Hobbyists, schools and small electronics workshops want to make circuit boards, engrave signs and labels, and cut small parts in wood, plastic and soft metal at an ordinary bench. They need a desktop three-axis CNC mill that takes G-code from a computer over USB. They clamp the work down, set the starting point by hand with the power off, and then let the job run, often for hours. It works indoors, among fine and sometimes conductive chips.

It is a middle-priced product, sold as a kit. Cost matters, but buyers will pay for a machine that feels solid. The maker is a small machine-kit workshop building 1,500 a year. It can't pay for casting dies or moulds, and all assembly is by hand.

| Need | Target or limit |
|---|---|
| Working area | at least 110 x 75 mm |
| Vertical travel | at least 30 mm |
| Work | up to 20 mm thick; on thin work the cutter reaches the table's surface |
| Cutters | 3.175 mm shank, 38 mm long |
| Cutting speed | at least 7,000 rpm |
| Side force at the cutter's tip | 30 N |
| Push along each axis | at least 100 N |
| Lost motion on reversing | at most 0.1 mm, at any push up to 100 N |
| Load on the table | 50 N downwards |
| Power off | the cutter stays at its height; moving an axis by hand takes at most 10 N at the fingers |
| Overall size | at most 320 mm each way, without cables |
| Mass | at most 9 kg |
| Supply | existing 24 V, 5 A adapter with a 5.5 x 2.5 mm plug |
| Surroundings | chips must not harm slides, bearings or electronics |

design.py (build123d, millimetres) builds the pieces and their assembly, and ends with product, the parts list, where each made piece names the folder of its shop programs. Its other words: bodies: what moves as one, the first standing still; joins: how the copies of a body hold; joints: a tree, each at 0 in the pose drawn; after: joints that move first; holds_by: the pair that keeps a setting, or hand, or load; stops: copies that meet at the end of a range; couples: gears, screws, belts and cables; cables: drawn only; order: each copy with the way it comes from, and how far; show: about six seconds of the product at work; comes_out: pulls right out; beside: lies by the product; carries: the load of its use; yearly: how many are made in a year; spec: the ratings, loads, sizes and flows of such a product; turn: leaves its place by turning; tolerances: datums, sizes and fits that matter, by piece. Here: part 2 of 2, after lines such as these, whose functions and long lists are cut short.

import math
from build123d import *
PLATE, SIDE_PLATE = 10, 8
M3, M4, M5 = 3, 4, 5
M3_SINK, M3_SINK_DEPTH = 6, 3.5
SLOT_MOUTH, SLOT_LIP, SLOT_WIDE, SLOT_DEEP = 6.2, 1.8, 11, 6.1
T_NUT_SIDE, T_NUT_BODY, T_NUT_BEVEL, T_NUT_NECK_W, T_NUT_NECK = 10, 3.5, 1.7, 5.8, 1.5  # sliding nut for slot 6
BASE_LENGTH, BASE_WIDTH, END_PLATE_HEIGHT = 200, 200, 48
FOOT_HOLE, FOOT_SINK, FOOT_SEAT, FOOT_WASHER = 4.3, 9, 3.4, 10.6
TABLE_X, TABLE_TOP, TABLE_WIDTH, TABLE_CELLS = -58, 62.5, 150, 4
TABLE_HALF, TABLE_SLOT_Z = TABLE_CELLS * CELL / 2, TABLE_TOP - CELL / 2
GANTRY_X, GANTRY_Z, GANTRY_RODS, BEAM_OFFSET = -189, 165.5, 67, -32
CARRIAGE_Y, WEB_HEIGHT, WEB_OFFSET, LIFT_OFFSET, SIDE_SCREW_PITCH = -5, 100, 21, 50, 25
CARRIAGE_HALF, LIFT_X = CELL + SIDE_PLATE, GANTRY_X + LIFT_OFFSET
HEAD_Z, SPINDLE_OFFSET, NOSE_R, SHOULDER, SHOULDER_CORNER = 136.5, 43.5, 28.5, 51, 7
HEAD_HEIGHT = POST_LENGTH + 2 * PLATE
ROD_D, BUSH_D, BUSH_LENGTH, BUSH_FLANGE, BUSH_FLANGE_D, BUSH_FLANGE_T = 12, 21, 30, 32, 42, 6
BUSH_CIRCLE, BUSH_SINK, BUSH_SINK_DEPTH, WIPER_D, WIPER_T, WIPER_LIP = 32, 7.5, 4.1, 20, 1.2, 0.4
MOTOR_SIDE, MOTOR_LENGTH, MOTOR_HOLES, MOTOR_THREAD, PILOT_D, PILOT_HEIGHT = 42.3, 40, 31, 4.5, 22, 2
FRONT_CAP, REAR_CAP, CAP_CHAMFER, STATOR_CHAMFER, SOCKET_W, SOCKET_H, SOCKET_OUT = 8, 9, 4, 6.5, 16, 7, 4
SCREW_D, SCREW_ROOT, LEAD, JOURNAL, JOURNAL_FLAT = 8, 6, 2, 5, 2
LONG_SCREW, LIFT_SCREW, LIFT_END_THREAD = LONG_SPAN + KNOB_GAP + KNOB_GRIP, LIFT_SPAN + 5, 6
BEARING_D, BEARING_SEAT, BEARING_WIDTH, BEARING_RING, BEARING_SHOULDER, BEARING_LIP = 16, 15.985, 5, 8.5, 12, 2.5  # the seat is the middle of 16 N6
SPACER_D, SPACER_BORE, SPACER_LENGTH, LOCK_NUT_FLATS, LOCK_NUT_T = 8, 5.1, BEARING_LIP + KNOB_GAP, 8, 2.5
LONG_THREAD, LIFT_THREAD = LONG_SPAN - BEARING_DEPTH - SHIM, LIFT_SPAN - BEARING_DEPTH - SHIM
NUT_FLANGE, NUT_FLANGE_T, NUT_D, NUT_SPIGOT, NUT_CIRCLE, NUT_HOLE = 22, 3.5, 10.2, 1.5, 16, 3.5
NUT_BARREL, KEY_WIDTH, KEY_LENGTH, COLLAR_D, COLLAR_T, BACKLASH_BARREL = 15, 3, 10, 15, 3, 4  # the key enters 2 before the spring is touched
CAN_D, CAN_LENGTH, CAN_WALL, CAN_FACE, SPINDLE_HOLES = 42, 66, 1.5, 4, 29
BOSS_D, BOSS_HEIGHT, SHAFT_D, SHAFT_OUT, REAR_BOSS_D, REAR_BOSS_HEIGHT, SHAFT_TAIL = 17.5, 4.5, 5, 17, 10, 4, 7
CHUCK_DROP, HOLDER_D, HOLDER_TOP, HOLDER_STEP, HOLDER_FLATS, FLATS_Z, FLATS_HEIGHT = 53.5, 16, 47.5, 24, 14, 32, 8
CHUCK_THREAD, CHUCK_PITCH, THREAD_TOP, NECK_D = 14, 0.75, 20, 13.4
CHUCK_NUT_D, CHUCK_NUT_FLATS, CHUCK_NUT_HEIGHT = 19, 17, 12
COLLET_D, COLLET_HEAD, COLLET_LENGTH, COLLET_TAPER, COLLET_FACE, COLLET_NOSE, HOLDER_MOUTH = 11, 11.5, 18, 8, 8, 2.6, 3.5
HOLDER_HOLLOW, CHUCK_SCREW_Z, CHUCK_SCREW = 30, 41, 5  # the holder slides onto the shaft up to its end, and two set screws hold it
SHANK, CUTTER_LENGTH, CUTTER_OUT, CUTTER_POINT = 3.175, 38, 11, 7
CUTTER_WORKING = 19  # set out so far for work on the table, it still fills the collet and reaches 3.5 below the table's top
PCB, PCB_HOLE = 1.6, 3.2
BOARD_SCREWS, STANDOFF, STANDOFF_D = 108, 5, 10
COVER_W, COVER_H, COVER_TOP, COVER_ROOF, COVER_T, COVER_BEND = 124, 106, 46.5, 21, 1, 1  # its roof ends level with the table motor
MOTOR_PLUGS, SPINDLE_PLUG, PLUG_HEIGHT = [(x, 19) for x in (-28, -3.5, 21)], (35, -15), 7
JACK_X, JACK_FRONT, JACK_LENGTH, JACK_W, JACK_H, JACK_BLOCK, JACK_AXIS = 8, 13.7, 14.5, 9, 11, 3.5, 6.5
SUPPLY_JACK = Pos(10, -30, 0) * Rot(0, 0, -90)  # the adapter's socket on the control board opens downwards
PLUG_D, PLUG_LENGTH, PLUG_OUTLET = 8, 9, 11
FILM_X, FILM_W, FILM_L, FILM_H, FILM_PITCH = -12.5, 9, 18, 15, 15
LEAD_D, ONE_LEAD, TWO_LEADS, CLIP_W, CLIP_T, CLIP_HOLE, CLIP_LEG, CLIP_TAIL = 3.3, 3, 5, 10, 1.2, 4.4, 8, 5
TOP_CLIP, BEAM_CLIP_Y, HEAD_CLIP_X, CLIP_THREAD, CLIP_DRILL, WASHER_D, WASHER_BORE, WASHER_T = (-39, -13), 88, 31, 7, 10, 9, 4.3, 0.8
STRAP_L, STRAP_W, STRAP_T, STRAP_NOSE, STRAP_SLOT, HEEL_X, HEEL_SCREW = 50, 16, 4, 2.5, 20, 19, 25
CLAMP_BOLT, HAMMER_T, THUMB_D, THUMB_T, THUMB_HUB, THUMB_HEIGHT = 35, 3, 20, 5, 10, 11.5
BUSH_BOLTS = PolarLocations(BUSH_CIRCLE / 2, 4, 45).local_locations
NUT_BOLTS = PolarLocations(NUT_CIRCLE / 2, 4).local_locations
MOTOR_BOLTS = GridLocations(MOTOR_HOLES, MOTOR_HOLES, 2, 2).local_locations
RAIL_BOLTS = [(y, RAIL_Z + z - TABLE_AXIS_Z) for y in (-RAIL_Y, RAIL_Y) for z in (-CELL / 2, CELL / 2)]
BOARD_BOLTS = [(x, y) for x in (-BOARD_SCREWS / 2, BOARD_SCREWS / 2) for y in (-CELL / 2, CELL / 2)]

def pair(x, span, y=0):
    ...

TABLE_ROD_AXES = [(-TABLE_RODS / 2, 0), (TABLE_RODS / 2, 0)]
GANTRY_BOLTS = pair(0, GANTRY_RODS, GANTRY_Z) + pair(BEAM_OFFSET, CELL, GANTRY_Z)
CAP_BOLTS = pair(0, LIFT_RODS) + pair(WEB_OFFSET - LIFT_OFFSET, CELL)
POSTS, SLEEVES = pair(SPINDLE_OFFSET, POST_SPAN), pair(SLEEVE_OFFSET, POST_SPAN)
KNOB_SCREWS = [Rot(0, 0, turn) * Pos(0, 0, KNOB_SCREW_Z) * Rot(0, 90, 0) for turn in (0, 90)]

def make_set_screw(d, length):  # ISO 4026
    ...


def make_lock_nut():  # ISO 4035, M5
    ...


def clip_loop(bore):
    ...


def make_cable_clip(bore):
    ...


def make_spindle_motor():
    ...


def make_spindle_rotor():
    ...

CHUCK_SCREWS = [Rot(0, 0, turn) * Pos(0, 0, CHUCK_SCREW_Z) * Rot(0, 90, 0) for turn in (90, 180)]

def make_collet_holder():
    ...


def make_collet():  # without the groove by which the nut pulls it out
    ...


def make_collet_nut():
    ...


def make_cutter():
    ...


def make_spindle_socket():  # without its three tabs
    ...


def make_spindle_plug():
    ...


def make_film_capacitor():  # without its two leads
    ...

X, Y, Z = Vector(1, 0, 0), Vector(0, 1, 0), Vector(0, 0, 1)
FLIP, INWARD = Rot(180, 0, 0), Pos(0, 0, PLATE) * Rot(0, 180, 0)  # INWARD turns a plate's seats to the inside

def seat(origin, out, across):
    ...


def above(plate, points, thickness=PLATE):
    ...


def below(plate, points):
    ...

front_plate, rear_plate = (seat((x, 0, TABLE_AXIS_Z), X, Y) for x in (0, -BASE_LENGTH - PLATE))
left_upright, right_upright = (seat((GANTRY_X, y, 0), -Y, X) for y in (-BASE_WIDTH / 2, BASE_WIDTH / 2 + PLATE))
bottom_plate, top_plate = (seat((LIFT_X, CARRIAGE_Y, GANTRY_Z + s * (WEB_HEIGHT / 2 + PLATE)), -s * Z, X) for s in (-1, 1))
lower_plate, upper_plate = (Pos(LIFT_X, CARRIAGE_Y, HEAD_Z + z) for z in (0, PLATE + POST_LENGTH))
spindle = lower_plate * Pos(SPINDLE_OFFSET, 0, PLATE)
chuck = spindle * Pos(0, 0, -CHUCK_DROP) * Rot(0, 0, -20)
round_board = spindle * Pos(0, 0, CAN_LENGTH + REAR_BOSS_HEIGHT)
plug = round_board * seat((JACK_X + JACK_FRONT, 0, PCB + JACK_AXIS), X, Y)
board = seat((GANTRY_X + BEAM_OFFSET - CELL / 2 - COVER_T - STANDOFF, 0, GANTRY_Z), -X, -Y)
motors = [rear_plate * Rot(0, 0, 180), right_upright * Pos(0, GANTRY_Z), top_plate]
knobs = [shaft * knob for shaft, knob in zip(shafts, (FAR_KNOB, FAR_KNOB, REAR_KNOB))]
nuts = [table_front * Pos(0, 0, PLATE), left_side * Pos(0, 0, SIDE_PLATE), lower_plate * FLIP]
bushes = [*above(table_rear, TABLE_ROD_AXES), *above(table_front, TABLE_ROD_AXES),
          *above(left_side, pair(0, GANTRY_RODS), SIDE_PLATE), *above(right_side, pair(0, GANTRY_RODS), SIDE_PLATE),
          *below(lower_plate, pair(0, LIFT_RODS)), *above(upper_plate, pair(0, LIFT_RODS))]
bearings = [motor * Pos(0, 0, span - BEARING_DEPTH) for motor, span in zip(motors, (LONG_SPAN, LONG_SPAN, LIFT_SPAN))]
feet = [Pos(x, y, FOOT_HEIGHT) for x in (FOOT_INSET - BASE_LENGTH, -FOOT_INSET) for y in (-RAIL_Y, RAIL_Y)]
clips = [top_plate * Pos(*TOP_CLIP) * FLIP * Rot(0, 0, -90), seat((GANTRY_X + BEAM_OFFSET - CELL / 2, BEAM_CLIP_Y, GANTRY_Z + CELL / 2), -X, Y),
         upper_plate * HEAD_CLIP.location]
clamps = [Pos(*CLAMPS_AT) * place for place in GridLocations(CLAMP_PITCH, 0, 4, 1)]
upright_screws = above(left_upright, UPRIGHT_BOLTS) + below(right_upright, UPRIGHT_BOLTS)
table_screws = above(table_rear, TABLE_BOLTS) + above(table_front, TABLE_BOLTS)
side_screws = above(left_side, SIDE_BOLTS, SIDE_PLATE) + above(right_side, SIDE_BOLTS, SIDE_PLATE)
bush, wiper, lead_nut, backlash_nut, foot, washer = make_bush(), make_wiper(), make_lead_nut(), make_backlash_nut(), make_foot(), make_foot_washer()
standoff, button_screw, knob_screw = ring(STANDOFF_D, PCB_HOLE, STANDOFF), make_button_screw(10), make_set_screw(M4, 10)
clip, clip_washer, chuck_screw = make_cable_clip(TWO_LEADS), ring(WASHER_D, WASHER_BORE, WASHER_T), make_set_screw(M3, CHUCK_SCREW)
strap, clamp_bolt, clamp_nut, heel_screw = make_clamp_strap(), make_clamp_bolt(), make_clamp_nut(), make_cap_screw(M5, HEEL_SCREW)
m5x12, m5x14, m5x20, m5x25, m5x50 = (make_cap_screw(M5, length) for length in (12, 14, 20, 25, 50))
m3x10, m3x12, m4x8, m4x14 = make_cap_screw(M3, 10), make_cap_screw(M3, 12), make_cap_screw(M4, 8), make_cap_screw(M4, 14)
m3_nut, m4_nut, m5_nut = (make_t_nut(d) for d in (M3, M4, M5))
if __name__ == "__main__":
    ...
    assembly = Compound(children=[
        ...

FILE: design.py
        bearings[2] * Pos(0, 0, BEARING_WIDTH + SPACER_LENGTH) * make_lock_nut(),  # Lift lock nut-1
        spindle * make_spindle_motor(),  # Spindle motor-1
        spindle * make_spindle_rotor(),  # Spindle rotor-1
        chuck * make_collet_holder(),  # Collet holder-1
        *[chuck * place * Pos(0, 0, SHAFT_D / 2 + CHUCK_SCREW) * chuck_screw for place in CHUCK_SCREWS],  # Chuck set screw
        chuck * make_collet(),  # Collet-1
        chuck * make_collet_nut(),  # Collet nut-1

        chuck * Pos(0, 0, -CUTTER_OUT) * make_cutter(),  # Cutter-1
        round_board * Pos(JACK_X, 0, PCB) * make_spindle_socket(),  # Spindle socket-1
        board * SUPPLY_JACK * Pos(0, 0, PCB) * make_spindle_socket(),  # Supply socket-1
        round_board * Pos(FILM_X, 0, PCB) * make_film_capacitor(),  # Film capacitor-1
        plug * make_spindle_plug(),  # Spindle plug-1
        *[at * foot for at in feet],  # Foot
        *[at * Pos(0, 0, -FOOT_SEAT) * washer for at in feet],  # Foot washer
        *[at * Pos(0, 0, -FOOT_SEAT) * FLIP * m4x8 for at in feet],  # Foot screw
        *[at * Pos(0, 0, SLOT_LIP) * FLIP * m4_nut for at in feet],  # Foot nut
        *[at * m5x20 for at in below(rear_plate, RAIL_BOLTS + TABLE_ROD_AXES) + above(front_plate, RAIL_BOLTS + TABLE_ROD_AXES)],  # Base screw
        *[at * m5x25 for at in upright_screws],  # Upright screw
        *[at * Pos(0, 0, -PLATE - SLOT_LIP) * m5_nut for at in upright_screws],  # Upright nut
        *[at * m5x20 for at in above(left_upright, GANTRY_BOLTS) + below(right_upright, GANTRY_BOLTS)],  # Gantry screw
        *[at * m5x14 for at in table_screws],  # Table screw
        *[at * Pos(0, 0, -PLATE - SLOT_LIP) * m5_nut for at in table_screws],  # Table nut
        *[at * m5x12 for at in side_screws],  # Side screw
        *[at * Pos(0, 0, -SIDE_PLATE - SLOT_LIP) * Rot(0, 0, 90) * m5_nut for at in side_screws],  # Side nut
        *[at * m5x20 for at in below(bottom_plate, CAP_BOLTS) + below(top_plate, CAP_BOLTS)],  # Carriage screw
        *[at * m5x20 for at in below(lower_plate, POSTS) + above(upper_plate, POSTS)],  # Post screw
        *[at * m5x50 for at in below(lower_plate, SLEEVES)],  # Sleeve screw
        *[at * m4x14 for at in below(lower_plate, pair(SPINDLE_OFFSET, SPINDLE_HOLES))],  # Spindle screw
        upper_plate * seat((SPINDLE_OFFSET + CAN_D / 2 + 6, 0, PLATE / 2), X, Y) * make_set_screw(M5, 6),  # Spindle set screw-1
        *[at * bolt * Pos(0, 0, BUSH_FLANGE_T - BUSH_SINK_DEPTH) * m4x8 for at in bushes for bolt in BUSH_BOLTS],  # Bush screw
        *[at * bolt * Pos(0, 0, NUT_FLANGE_T) * button_screw for at in nuts for bolt in NUT_BOLTS],  # Flange screw
        *[at * bolt * Pos(0, 0, PLATE - M3_SINK_DEPTH) * m3x10 for at in motors for bolt in MOTOR_BOLTS],  # Motor screw
        *[at * place * Pos(0, 0, JOURNAL_FLAT + 10) * knob_screw for at in knobs for place in KNOB_SCREWS],  # Knob set screw
        *[at * standoff for at in below(board, BOARD_BOLTS)],  # Board spacer
        *[at * m3x12 for at in above(board, BOARD_BOLTS, PCB)],  # Board screw
        *[at * m3_nut for at in above(board, BOARD_BOLTS, -STANDOFF - COVER_T - SLOT_LIP)],  # Board nut
        *[at * clip for at in clips[:2]],  # Cable clip
        clips[2] * make_cable_clip(ONE_LEAD),  # Head clip-1
        *[at * Pos(0, 0, 2 * CLIP_T) * clip_washer for at in clips],  # Clip washer
        *[at * Pos(0, 0, 2 * CLIP_T + WASHER_T) * m4x8 for at in clips],  # Clip screw
        clips[1] * Pos(0, 0, -SLOT_LIP) * m4_nut,  # Clip nut-1
        *[at * clamp_bolt for at in clamps],  # Clamp bolt
        *[at * Pos(0, 0, HAMMER_T) * strap for at in clamps],  # Clamp strap
        *[at * Pos(0, 0, HAMMER_T + STRAP_T) * clamp_nut for at in clamps],  # Clamp nut
        *[at * Pos(HEEL_X, 0, HEEL_SCREW) * heel_screw for at in clamps],  # Clamp heel screw
    ])


def some(name, first, last):
    return [f"{name}-{k}" for k in range(first, last + 1)]


def put(copies, way, travel):
    return {"put": [copies] if isinstance(copies, str) else copies, "from": way, "travel": travel}


def fit_bushes(first, way):
    """Two bushes on one plate, and their screws."""
    units = [put([f"Ball bush-{k}", f"Bush wiper-{k}"], way, BUSH_LENGTH) for k in (first, first + 1)]
    return [*units, put(some("Bush screw", 4 * first - 3, 4 * first + 4), way, 15)]


def fit_nut(k, way):
    return [put(f"Lead nut-{k}", way, 20), put(some("Flange screw", 4 * k - 3, 4 * k), way, 15)]


def fit_backlash_nut(k, way):
    """It is wound onto the bare end of the screw, which then holds it and guides its spring."""
    return [put(f"Backlash nut-{k}", way, 140), put(f"Backlash spring-{k}", way, 140)]

def fit_far_plate(name, k, way, screws):
    """The bearing is pressed into the loose plate, which then slides onto the screw's end and the rods."""
    steps = [{"put": [f"{name}-1"]}, put([f"Bearing outer ring-{k}", f"Bearing inner ring-{k}"], -way, 15), put(f"Bearing circlip-{k}", -way, 10)]
    return [put(f"Bearing shim-{k}", way, 30), {"group": name, "steps": steps}, put(f"@{name}", way, 30), put(screws, way, 25), put(f"Bearing spacer-{k}", way, 20)]


def fit_knob(k, way):
    screws = [put(f"Knob set screw-{2 * k - 1 + n}", Plane(knobs[k - 1] * place).z_dir, 20) for n, place in enumerate(KNOB_SCREWS)]
    return [put(f"Knob-{k}", way, 20), *screws]


def clip_of(k):
    return [f"Cable clip-{k}" if k < 3 else "Head clip-1", f"Clip washer-{k}", f"Clip screw-{k}"]


def fit_clip(k, way):
    return [put(copy, way, 15) for copy in clip_of(k)]


def clamp_of(k):
    return [f"Clamp {part}-{k}" for part in ("bolt", "strap", "nut", "heel screw")]


def bushes_of(k):
    return some("Ball bush", 4 * k - 3, 4 * k) + some("Bush wiper", 4 * k - 3, 4 * k) + some("Bush screw", 16 * k - 15, 16 * k)


def nut_of(k):
    return [f"Lead nut-{k}", f"Backlash nut-{k}", f"Backlash spring-{k}", *some("Flange screw", 4 * k - 3, 4 * k)]


def screw_end(k):
    """What turns with a lead screw."""
    return [f"Bearing shim-{k}", f"Bearing inner ring-{k}", f"Bearing spacer-{k}", f"Knob-{k}", *some("Knob set screw", 2 * k - 1, 2 * k)]


def made(name, material, finish):
    return {name: {"folder": name.lower().replace(" ", "_"), "material": material, "finish": finish}}


def bought(name, material, finish, grams, *threads):
    return {"bought": name, "material": material, "finish": finish, "grams": grams, **({"threads": list(threads)} if threads else {})}


def thread(d, pitch, z0, z1, at=(0, 0), male=False):
    return {"male": male, "d": d, "pitch": pitch, "from": [*at, z0], "to": [*at, z1]}


def cross_thread(place):
    return {"male": False, "d": M3, "pitch": 0.5, "from": (place * Pos(0, 0, HOLDER_D / 2)).position, "to": (place * Pos(0, 0, SHAFT_D / 2)).position}


def t_nut(d, pitch):
    return bought(f"sliding T-nut 10 x 10 x 5 for a 20-series slot, M{d}", "mild steel", "zinc steel", 2.5, thread(d, pitch, T_NUT_NECK, -T_NUT_BODY))


def socket_of(k):
    return (motors[k] * Pos(-MOTOR_SIDE / 2 - SOCKET_OUT, 0, REAR_CAP / 2 - MOTOR_LENGTH)).position, -Plane(motors[k]).x_dir


def header(at):
    return ["frame", (board * Pos(*at, PCB + PLUG_HEIGHT)).position, X]


def slack_loop(side):
    """From the carriage's clip in a loop that outlasts its travel, through the beam's clip and round to the board."""
    top, beam = ((clip * clip_loop(TWO_LEADS) * Pos(side * TWO_LEADS / 4, 0, 0)).position for clip in clips[:2])
    return [["carriage", top, -X], ["frame", beam + (-10, 30, 50), Y / 2 - X - Z], ["frame", beam, -Z], ["frame", (BEHIND, 60, 160 + side * LEAD_D), -Y]]


RED, SILVER, BLACK = "#c4122b anodised aluminium", "#e2e4e7 anodised aluminium", "#28282a anodised aluminium"
AXIS_MOTOR = f"lead screw stepper motor 17 x 40, 1.7 A, 0.42 N m, Tr8 x 2, {LONG_SCREW} long with a 5 mm end"
LIFT_MOTOR = f"lead screw stepper motor 17 x 40, 1.7 A, 0.42 N m, Tr8 x 2, {LIFT_SCREW} long with an M5 end and a rear shaft"
SPINDLE_MOTOR = "brushed DC motor 775, 24 V 60 W, 8000 rpm, ball bearings"
NUT, BEARING = "anti-backlash nut Tr8 x 2, flange 22", "BEARING 625 2RS, 5 x 16 x 5"
BUSH, FOOT = "linear ball bush LMK12UU, 12 x 21 x 30, square flange, 410 N", "rubber foot 19 x 17, screw hole M4"
MOTOR_THREADS = [thread(M3, 0.5, 0, -MOTOR_THREAD, (bolt.position.X, bolt.position.Y)) for bolt in MOTOR_BOLTS]
CLAMP, LOCKED = "strap clamp set for T-slot 6: strap 50 x 16 x 4, M5 hammer bolt, knurled nut, heel screw", "with locking patch"

SCREWS = {"Base screw": "M5x20", "Upright screw": "M5x25", "Gantry screw": "M5x20", "Table screw": "M5x14", "Side screw": "M5x12",
          "Carriage screw": "M5x20", "Post screw": "M5x20", "Sleeve screw": "M5x50", "Spindle screw": f"M4x14 {LOCKED}", "Bush screw": f"M4x8 {LOCKED}",
          "Foot screw": "M4x8", "Motor screw": f"M3x10 {LOCKED}", "Board screw": "M3x12", "Clip screw": "M4x8"}
RED_PLATES = ["Front plate", "Rear plate", "Left upright", "Right upright", "Table plate", "Carriage side", "Top plate", "Bottom plate",
              "Upper spindle plate", "Lower spindle plate"]

# Each slide runs until a bush's flange meets a plate: 88, 132 and 38 mm
TABLE_REACH, CARRIAGE_REACH = TABLE_HALF + PLATE + BUSH_FLANGE_T, BASE_WIDTH / 2 - CARRIAGE_HALF - BUSH_FLANGE_T
TABLE_RANGE = [TABLE_REACH - BASE_LENGTH - TABLE_X, -TABLE_REACH - TABLE_X]
CARRIAGE_RANGE = [-CARRIAGE_REACH - CARRIAGE_Y, CARRIAGE_REACH - CARRIAGE_Y]
LIFT_RANGE = [GANTRY_Z - WEB_HEIGHT / 2 + BUSH_FLANGE_T - HEAD_Z, GANTRY_Z + WEB_HEIGHT / 2 - BUSH_FLANGE_T - HEAD_Z - HEAD_HEIGHT]
PER_MM, NUT_TURNS = 360 / LEAD, math.ceil((CHUCK_NUT_HEIGHT - HOLDER_MOUTH) / CHUCK_PITCH)
BEHIND = board.position.X - 25  # the leads hang here

product = {
    "name": "Desktop CNC mill",
    "yearly": 1500,
    "pieces": {
        **{k: v for name in RED_PLATES for k, v in made(name, "aluminium 6061-T6", RED).items()},
        **{k: v for name in ("Rail", "Beam", "Web", "Table") for k, v in made(name, "aluminium 6063-T6", SILVER).items()},
        **made("Long rod", "hardened shaft steel", "ground steel"),
        **made("Lift rod", "hardened shaft steel", "ground steel"),
        **made("Post", "stainless steel 303", "stainless steel"),
        **made("Sleeve", "stainless steel 303", "stainless steel"),
        **made("Knob", "aluminium 6061-T6", BLACK),
        **made("Backlash spring", "spring steel", "blackened steel"),
        **made("Control board", "FR4", "#8c1018 plastic"),
        **made("Board cover", "stainless steel 304", "stainless steel"),
        **made("Spindle board", "FR4", "#b03a14 plastic"),
        "Axis motor": bought(AXIS_MOTOR, "laminated steel", "black paint", 270, *MOTOR_THREADS),
        "Axis motor case screws": bought(AXIS_MOTOR, "steel", "zinc steel", 1.1),
        "Lead screw": bought(AXIS_MOTOR, "stainless steel 304", "rolled steel", 75, thread(SCREW_D, LEAD, PILOT_HEIGHT, LONG_THREAD, male=True)),
        "Lift motor": bought(LIFT_MOTOR, "laminated steel", "black paint", 270, *MOTOR_THREADS),
        "Lift motor case screws": bought(LIFT_MOTOR, "steel", "zinc steel", 1.1),
        "Lift lead screw": bought(LIFT_MOTOR, "stainless steel 304", "rolled steel", 45, thread(SCREW_D, LEAD, PILOT_HEIGHT, LIFT_THREAD, male=True),
                                  thread(M5, 0.8, LIFT_SCREW - LIFT_END_THREAD, LIFT_SCREW, male=True)),
        "Lead nut": bought(NUT, "brass", "brass", 14, thread(SCREW_D, LEAD, NUT_FLANGE_T + NUT_SPIGOT, KEY_LENGTH - NUT_BARREL)),
        "Backlash nut": bought(NUT, "brass", "brass", 5, thread(SCREW_D, LEAD, -COLLAR_T, BACKLASH_BARREL)),
        "Ball bush": bought(BUSH, "bearing steel", "nickel", 62),
        "Bush wiper": bought(BUSH, "rubber NBR", "black rubber", 0.3),
        "Bearing outer ring": bought(BEARING, "bearing steel", "steel", 3.6),
        "Bearing inner ring": bought(BEARING, "bearing steel", "steel", 1.4),
        "Bearing circlip": bought("bore circlip DIN 472 16 x 1, groove 16.8 x 1.1", "spring steel", "blackened spring steel", 0.6),
        "Bearing shim": bought("shim ring 5 x 8 x 0.5, steel", "steel", "steel", 0.1),
        "Bearing spacer": bought("steel spacer sleeve 8 x 5.1 x 4", "steel", "zinc steel", 0.9),
        "Lift lock nut": {"bought": f"ISO4035 M5 {LOCKED}", "finish": "zinc steel"},
        "Spindle motor": bought(SPINDLE_MOTOR, "steel", "zinc steel", 210, *[thread(M4, 0.7, 0, CAN_FACE, at) for at in pair(0, SPINDLE_HOLES)]),
        "Spindle rotor": bought(SPINDLE_MOTOR, "steel", "blackened steel", 140),
        "Collet holder": bought("ER11 collet holder for a 5 mm shaft, bore H6, two M3 set screws", "hardened steel", "ground steel", 45,
                                thread(CHUCK_THREAD, CHUCK_PITCH, HOLDER_MOUTH, THREAD_TOP, male=True), *map(cross_thread, CHUCK_SCREWS)),
        "Collet": bought("ER11 spring collet 3.175", "spring steel", "ground steel", 7),
        "Collet nut": bought("ER11-A collet nut M14 x 0.75", "hardened steel", "blackened steel", 12, thread(CHUCK_THREAD, CHUCK_PITCH, COLLET_NOSE, CHUCK_NUT_HEIGHT)),
        "Cutter": bought("carbide engraving cutter 3.175 x 38, tip 0.2", "carbide", "ground steel", 2),
        **{name: bought("DC power socket 5.5 x 2.5, body 14.5 x 9 x 11, 24 V 5 A", "pbt", "black plastic", 1.8) for name in ("Spindle socket", "Supply socket")},
        "Spindle plug": bought("DC plug 5.5 x 2.5, right angle, 24 V 5 A, moulded on its lead", "PVC", "black plastic", 4),
        "Film capacitor": bought("film capacitor 470 nF 275 V, pitch 15", "PP", "#f0d038 plastic", 3),
        "Foot": bought(FOOT, "rubber", "black rubber", 4),
        "Foot washer": bought(FOOT, "mild steel", "zinc steel", 0.6),
        "Cable clip": bought("nylon cable clamp for 5 mm, band 10 x 1.2, screw hole 4.4", "PA6", "black plastic", 0.6),
        "Head clip": bought("nylon cable clamp for 3 mm, band 10 x 1.2, screw hole 4.4", "PA6", "black plastic", 0.5),
        "Clamp bolt": bought(CLAMP, "steel", "zinc steel", 7, thread(M5, 0.8, HAMMER_T, HAMMER_T + CLAMP_BOLT, male=True)),
        "Clamp strap": bought(CLAMP, "steel", "zinc steel", 21, thread(M5, 0.8, 0, STRAP_T, (HEEL_X, 0))),
        "Clamp nut": bought(CLAMP, "steel", "zinc steel", 14, thread(M5, 0.8, 0, THUMB_HEIGHT)),
        "Clamp heel screw": bought(CLAMP, "steel", "zinc steel", 5.5, thread(M5, 0.8, 0, -HEEL_SCREW, male=True)),
        "Clip washer": {"bought": "ISO7089 M4", "finish": "stainless steel"},
        "Board spacer": bought("nylon spacer 10 x 3.2 x 5", "PA6", "black plastic", 0.4),
        **{name: t_nut(M5, 0.8) for name in ("Upright nut", "Table nut", "Side nut")}, "Foot nut": t_nut(M4, 0.7), "Clip nut": t_nut(M4, 0.7), "Board nut": t_nut(M3, 0.5),
        **{name: {"bought": f"ISO4762 {size}", "finish": "stainless steel"} for name, size in SCREWS.items()},
        "Flange screw": {"bought": f"ISO7380 M3x10 {LOCKED}", "finish": "stainless steel"},
        "Knob set screw": {"bought": f"ISO4026 M4x10 {LOCKED}", "finish": "blackened steel"},
        "Chuck set screw": {"bought": f"ISO4026 M3x5 {LOCKED}", "finish": "blackened steel"},
        "Spindle set screw": {"bought": f"ISO4026 M5x6 {LOCKED}", "finish": "blackened steel"},
    },
    "bodies": {
        "frame": ["Rail-1"],
        "table": ["Table-1", *some("Table plate", 1, 2), *some("Table screw", 1, 8), *some("Table nut", 1, 8), *bushes_of(1), *nut_of(1)],
        "carriage": ["Web-1", *some("Carriage side", 1, 2), "Top plate-1", "Bottom plate-1", *some("Lift rod", 1, 2), *some("Side screw", 1, 8),
                     *some("Side nut", 1, 8), *some("Carriage screw", 1, 8), "Lift motor-1", "Lift motor case screws-1", *some("Motor screw", 9, 12),
                     *bushes_of(2), *nut_of(2), *clip_of(1), "Bearing outer ring-3", "Bearing circlip-3"],
        "head": ["Lower spindle plate-1", "Upper spindle plate-1", *some("Post", 1, 2), *some("Sleeve", 1, 2), *some("Post screw", 1, 4),
                 *some("Sleeve screw", 1, 2), "Spindle motor-1", *some("Spindle screw", 1, 2), "Spindle set screw-1", "Spindle board-1",
                 "Spindle socket-1", "Film capacitor-1", "Spindle plug-1", *bushes_of(3), *nut_of(3), *clip_of(3)],
        "table screw": ["Lead screw-1", *screw_end(1)],
        "carriage screw": ["Lead screw-2", *screw_end(2)],
        "lift screw": ["Lift lead screw-1", *screw_end(3), "Lift lock nut-1"],
        "spindle": ["Spindle rotor-1", "Collet holder-1", *some("Chuck set screw", 1, 2), "Collet-1"],
        "collet nut": ["Collet nut-1"],
        "cutter": ["Cutter-1"],
    },
    "joins": [
        *[[f"{part}-{k}", f"{plate}-1", how] for k, plate in enumerate(("Front plate", "Left upright", "Bottom plate"), 1)
          for part, how in (("Bearing outer ring", "press"), ("Bearing circlip", "snap"))],
        ["Spindle board-1", "Spindle motor-1", "solder"], ["Spindle socket-1", "Spindle board-1", "solder"],
        ["Film capacitor-1", "Spindle board-1", "solder"],
        ["Supply socket-1", "Control board-1", "solder"],
        ["Spindle plug-1", "Spindle socket-1", "press"],  # plugged in by hand and held by the socket's contact spring
    ],
    "joints": [
        {"name": "table feed", "type": "hinge", "on": "frame", "moves": "table screw", "at": motors[0].position, "axis": -X, "range": [PER_MM * v for v in TABLE_RANGE]},
        {"name": "table", "type": "slide", "on": "frame", "moves": "table", "at": nuts[0].position, "axis": X, "range": TABLE_RANGE},
        {"name": "cross feed", "type": "hinge", "on": "frame", "moves": "carriage screw", "at": motors[1].position, "axis": -Y, "range": [PER_MM * v for v in CARRIAGE_RANGE]},
        {"name": "carriage", "type": "slide", "on": "frame", "moves": "carriage", "at": nuts[1].position, "axis": Y, "range": CARRIAGE_RANGE},
        {"name": "lift feed", "type": "hinge", "on": "carriage", "moves": "lift screw", "at": motors[2].position, "axis": -Z, "range": [PER_MM * v for v in LIFT_RANGE]},
        {"name": "lift", "type": "slide", "on": "carriage", "moves": "head", "at": nuts[2].position, "axis": Z, "range": LIFT_RANGE},
        {"name": "spindle", "type": "hinge", "on": "head", "moves": "spindle", "at": spindle.position, "axis": -Z},
        {"name": "collet nut", "type": "screw", "on": "spindle", "moves": "collet nut", "at": chuck.position, "axis": -Z, "pitch": CHUCK_PITCH,
         "range": [0, 360 * NUT_TURNS], "comes_out": True},
        # The tight nut wedges the collet onto the shank; with the nut slack the collet springs open, but it is drawn shut
        {"name": "cutter", "type": "turn-slide", "on": "spindle", "moves": "cutter", "at": chuck.position, "axis": -Z,
         "range": {"slide": [0, CUTTER_LENGTH - CUTTER_OUT], "turn": [0, 360]}, "comes_out": True, "after": {"lift feed": 10 * PER_MM, "collet nut": 360},
         "holds_by": ["Collet-1", "Cutter-1"]},
    ],
    "couples": [
        {"follows": slide, "drive": feed, "ratio": 1 / PER_MM, "between": [f"{nut}-{k}", screw]}
        for k, slide, feed, screw in ((1, "table", "table feed", "Lead screw-1"), (2, "carriage", "cross feed", "Lead screw-2"), (3, "lift", "lift feed", "Lift lead screw-1"))
        for nut in ("Lead nut", "Backlash nut")
    ],
    "spec": {
        "size": [282, 282, 285], "volts": 24, "watts": 120,  # from an adapter, which plugs into the control board
        "work": [{"drive": feed, "by": "motor", "out": slide, "travel": travel, "newtons": 100, "rated": 250}  # the drivers are set to 1.5 A; 100 N is the reserve over a 30 N cut
                 for feed, slide, travel in (("table feed", "table", 88), ("cross feed", "carriage", 126), ("lift feed", "lift", 38))],
        "loads": [{"on": "Collet nut-1", "newtons": 30, "way": Y},
                  {"on": "Table-1", "newtons": 50, "way": -Z}],
        "mates": [["Rear plate-1", "NEMA 17"], ["Right upright-1", "NEMA 17"], ["Top plate-1", "NEMA 17"]],
    },
    "tolerances": {name: {"features": [{"at": [BEARING_SEAT / 2, y, BEARING_LIP + BEARING_WIDTH / 2], "size": "JS6"}]}
                   for name, y in (("Front plate", 0), ("Left upright", GANTRY_Z), ("Bottom plate", 0))},
    "carries": [{"on": ["Table-1"], "newtons": 50}],
    "beside": [copy for k in range(1, 5) for copy in clamp_of(k)],
    "stops": [
        {"joint": "table", "at": TABLE_RANGE[0], "between": ["Ball bush-1", "Rear plate-1"]},
        {"joint": "table", "at": TABLE_RANGE[1], "between": ["Ball bush-3", "Front plate-1"]},
        {"joint": "carriage", "at": CARRIAGE_RANGE[0], "between": ["Ball bush-5", "Left upright-1"]},
        {"joint": "carriage", "at": CARRIAGE_RANGE[1], "between": ["Ball bush-7", "Right upright-1"]},
        {"joint": "lift", "at": LIFT_RANGE[0], "between": ["Ball bush-9", "Bottom plate-1"]},
        {"joint": "lift", "at": LIFT_RANGE[1], "between": ["Ball bush-11", "Top plate-1"]},
    ],
    "cables": [  # four-core leads to the steppers and a twin lead to the spindle
        {"d": LEAD_D, "finish": "black rubber", "through": [["frame", *socket_of(0)], ["frame", (BEHIND, 85, 80), Z], header(MOTOR_PLUGS[1])]},
        {"d": LEAD_D, "finish": "black rubber", "through": [["frame", *socket_of(1)], ["frame", (BEHIND, 80, 175), -Y], header(MOTOR_PLUGS[0])]},
        {"d": LEAD_D, "finish": "black rubber", "through": [["carriage", *socket_of(2)], ["carriage", (LIFT_X - 28, 20, 250), X + Y - Z], *slack_loop(1), header(MOTOR_PLUGS[2])]},
        {"d": LEAD_D, "finish": "black rubber", "through": [["head", (plug * Pos(PLUG_OUTLET, 0, PLUG_LENGTH / 2)).position, Y],
                                                       ["head", (clips[2] * clip_loop(ONE_LEAD)).position, -X],
                                                       ["carriage", (LIFT_X - 8, 48, 232), Z - X / 2 - Y / 2], *slack_loop(-1), header(SPINDLE_PLUG)]},
    ],
    # Each slide is closed on its rods, which line up its four bushes, and its screws are tightened after it has run from end to end.
    # The plate with the lead nut comes last: the key finds its slot, the plate is pushed against the spring, and the screw is turned in.
    "order": [
        {"put": ["Rear plate-1"]}, put(["Axis motor-1", "Axis motor case screws-1", "Lead screw-1"], -X, LONG_SCREW + 10), put(some("Motor screw", 1, 4), X, 15),
        put(some("Rail", 1, 2) + some("Long rod", 1, 2), X, 20), put(some("Base screw", 1, 6), -X, 25),
        put(some("Foot nut", 1, 4) + some("Upright nut", 1, 12), X, BASE_LENGTH), *[put([f"Foot-{k}", f"Foot washer-{k}"], -Z, 10) for k in range(1, 5)],
        put(some("Foot screw", 1, 4), -Z, 25),
        {"group": "table", "steps": [
            {"put": ["Table plate-1"]}, put("Table-1", X, 30), put(some("Table nut", 1, 8), Y, TABLE_WIDTH), put(some("Table screw", 1, 4), -X, 20), *fit_bushes(1, -X)]},
        {"group": "table front", "steps": [{"put": ["Table plate-2"]}, *fit_bushes(3, X), *fit_nut(1, X)]},
        put("@table", X, 150), *fit_backlash_nut(1, X), put("@table front", X, 70), put(some("Table screw", 5, 8), X, 20),
        *fit_far_plate("Front plate", 1, X, some("Base screw", 7, 12)), *fit_knob(1, X),
        {"group": "upper head", "steps": [{"put": ["Upper spindle plate-1"]}, *fit_bushes(11, Z)]},
        {"group": "lower head", "steps": [
            {"put": ["Lower spindle plate-1"]}, *fit_bushes(9, -Z), *fit_nut(3, -Z), put(some("Post", 1, 2), Z, 20), put(some("Post screw", 1, 2), -Z, 25)]},
        {"group": "lift", "steps": [
            {"put": ["Top plate-1"]}, put(["Lift motor-1", "Lift motor case screws-1", "Lift lead screw-1"], Z, LIFT_SCREW + 10),
            put(some("Motor screw", 9, 12), -Z, 15), put(some("Lift rod", 1, 2), -Z, 20), put(some("Carriage screw", 5, 6), Z, 25),
            put("@upper head", -Z, 100), *fit_backlash_nut(3, -Z), put("@lower head", -Z, 80), put(some("Post screw", 3, 4), Z, 25),
            put("Sleeve-1", -Y, 20), put("Sleeve-2", Y, 20), put(some("Sleeve screw", 1, 2), -Z, 55)]},
        {"group": "carriage", "steps": [
            {"put": ["Carriage side-2"]}, put("Web-1", -Y, 30), put(some("Side nut", 1, 8), Z, WEB_HEIGHT), put(some("Side screw", 5, 8), Y, 20), *fit_bushes(7, Y)]},
        {"group": "carriage left", "steps": [{"put": ["Carriage side-1"]}, *fit_bushes(5, -Y), *fit_nut(2, -Y)]},
        {"group": "round board", "steps": [{"put": ["Spindle board-1"]}, put(["Spindle socket-1", "Film capacitor-1"], Z, 10)]},
        {"group": "spindle", "steps": [
            {"put": ["Spindle motor-1", "Spindle rotor-1"]}, put("@round board", Z, 15), put("Collet holder-1", -Z, 20),
            *[put(f"Chuck set screw-{k}", Plane(chuck * place).z_dir, 10) for k, place in enumerate(CHUCK_SCREWS, 1)]]},
        {"group": "collet", "steps": [{"put": ["Collet nut-1"]}, put("Collet-1", Z, 20)]},
        {"group": "gantry", "steps": [
            {"put": ["Right upright-1"]}, put(["Axis motor-2", "Axis motor case screws-2", "Lead screw-2"], Y, LONG_SCREW + 10), put(some("Motor screw", 5, 8), -Y, 15),
            put(["Beam-1", *some("Long rod", 3, 4)], -Y, 20), put(some("Gantry screw", 5, 8), Y, 25), put([*some("Board nut", 1, 4), "Clip nut-1"], -Y, BASE_WIDTH),
            put("@carriage", -Y, 160), *fit_backlash_nut(2, -Y), put("@carriage left", -Y, 130), put(some("Side screw", 1, 4), -Y, 20),
            *fit_far_plate("Left upright", 2, -Y, some("Gantry screw", 1, 4)), *fit_knob(2, -Y),
            put("@lift", Z, 130), put(some("Carriage screw", 7, 8), Z, 25),
            *fit_far_plate("Bottom plate", 3, -Z, some("Carriage screw", 1, 4)), put("Lift lock nut-1", -Z, 10), *fit_knob(3, Z),
            put("@spindle", Z, 140), put("Spindle set screw-1", X, 10), put(some("Spindle screw", 1, 2), -Z, 20), put("@collet", -Z, 20), put("Cutter-1", -Z, 30)]},
        put("@gantry", Z, 60), put(some("Upright screw", 1, 6), -Y, 30), put(some("Upright screw", 7, 12), Y, 30),
        {"group": "control board", "steps": [{"put": ["Control board-1"]}, put("Supply socket-1", -X, 10)]},
        put("Board cover-1", -X, 20), put(some("Board spacer", 1, 4), -X, 10), put("@control board", -X, 20), put(some("Board screw", 1, 4), -X, 20), put("Spindle plug-1", X, 15),
        *fit_clip(1, Z), *fit_clip(2, -X), *fit_clip(3, Y), *[put(clamp_of(k), Y, 20) for k in range(1, 5)],
    ],

    "show": [
        {"move": {"lift feed": 20 * PER_MM, "table feed": -15 * PER_MM, "cross feed": -40 * PER_MM, "collet nut": 360}, "seconds": 1},
        {"move": {"cutter.slide": CUTTER_WORKING - CUTTER_OUT}, "seconds": 0.3},
        {"move": {"collet nut": 0}, "seconds": 0.3},
        {"move": {"lift feed": -11 * PER_MM, "spindle": 1440}, "seconds": 1},
        {"move": {"cross feed": 50 * PER_MM, "spindle": 3600}, "seconds": 1, "steady": True},
        {"move": {"table feed": -70 * PER_MM, "spindle": 5040}, "seconds": 1, "steady": True},
        {"move": {"cross feed": -40 * PER_MM, "table feed": -15 * PER_MM, "spindle": 7200}, "seconds": 1, "steady": True},
        {"move": {"lift feed": 0, "table feed": 0, "cross feed": 0, "spindle": 7920}, "seconds": 1},
    ],
}
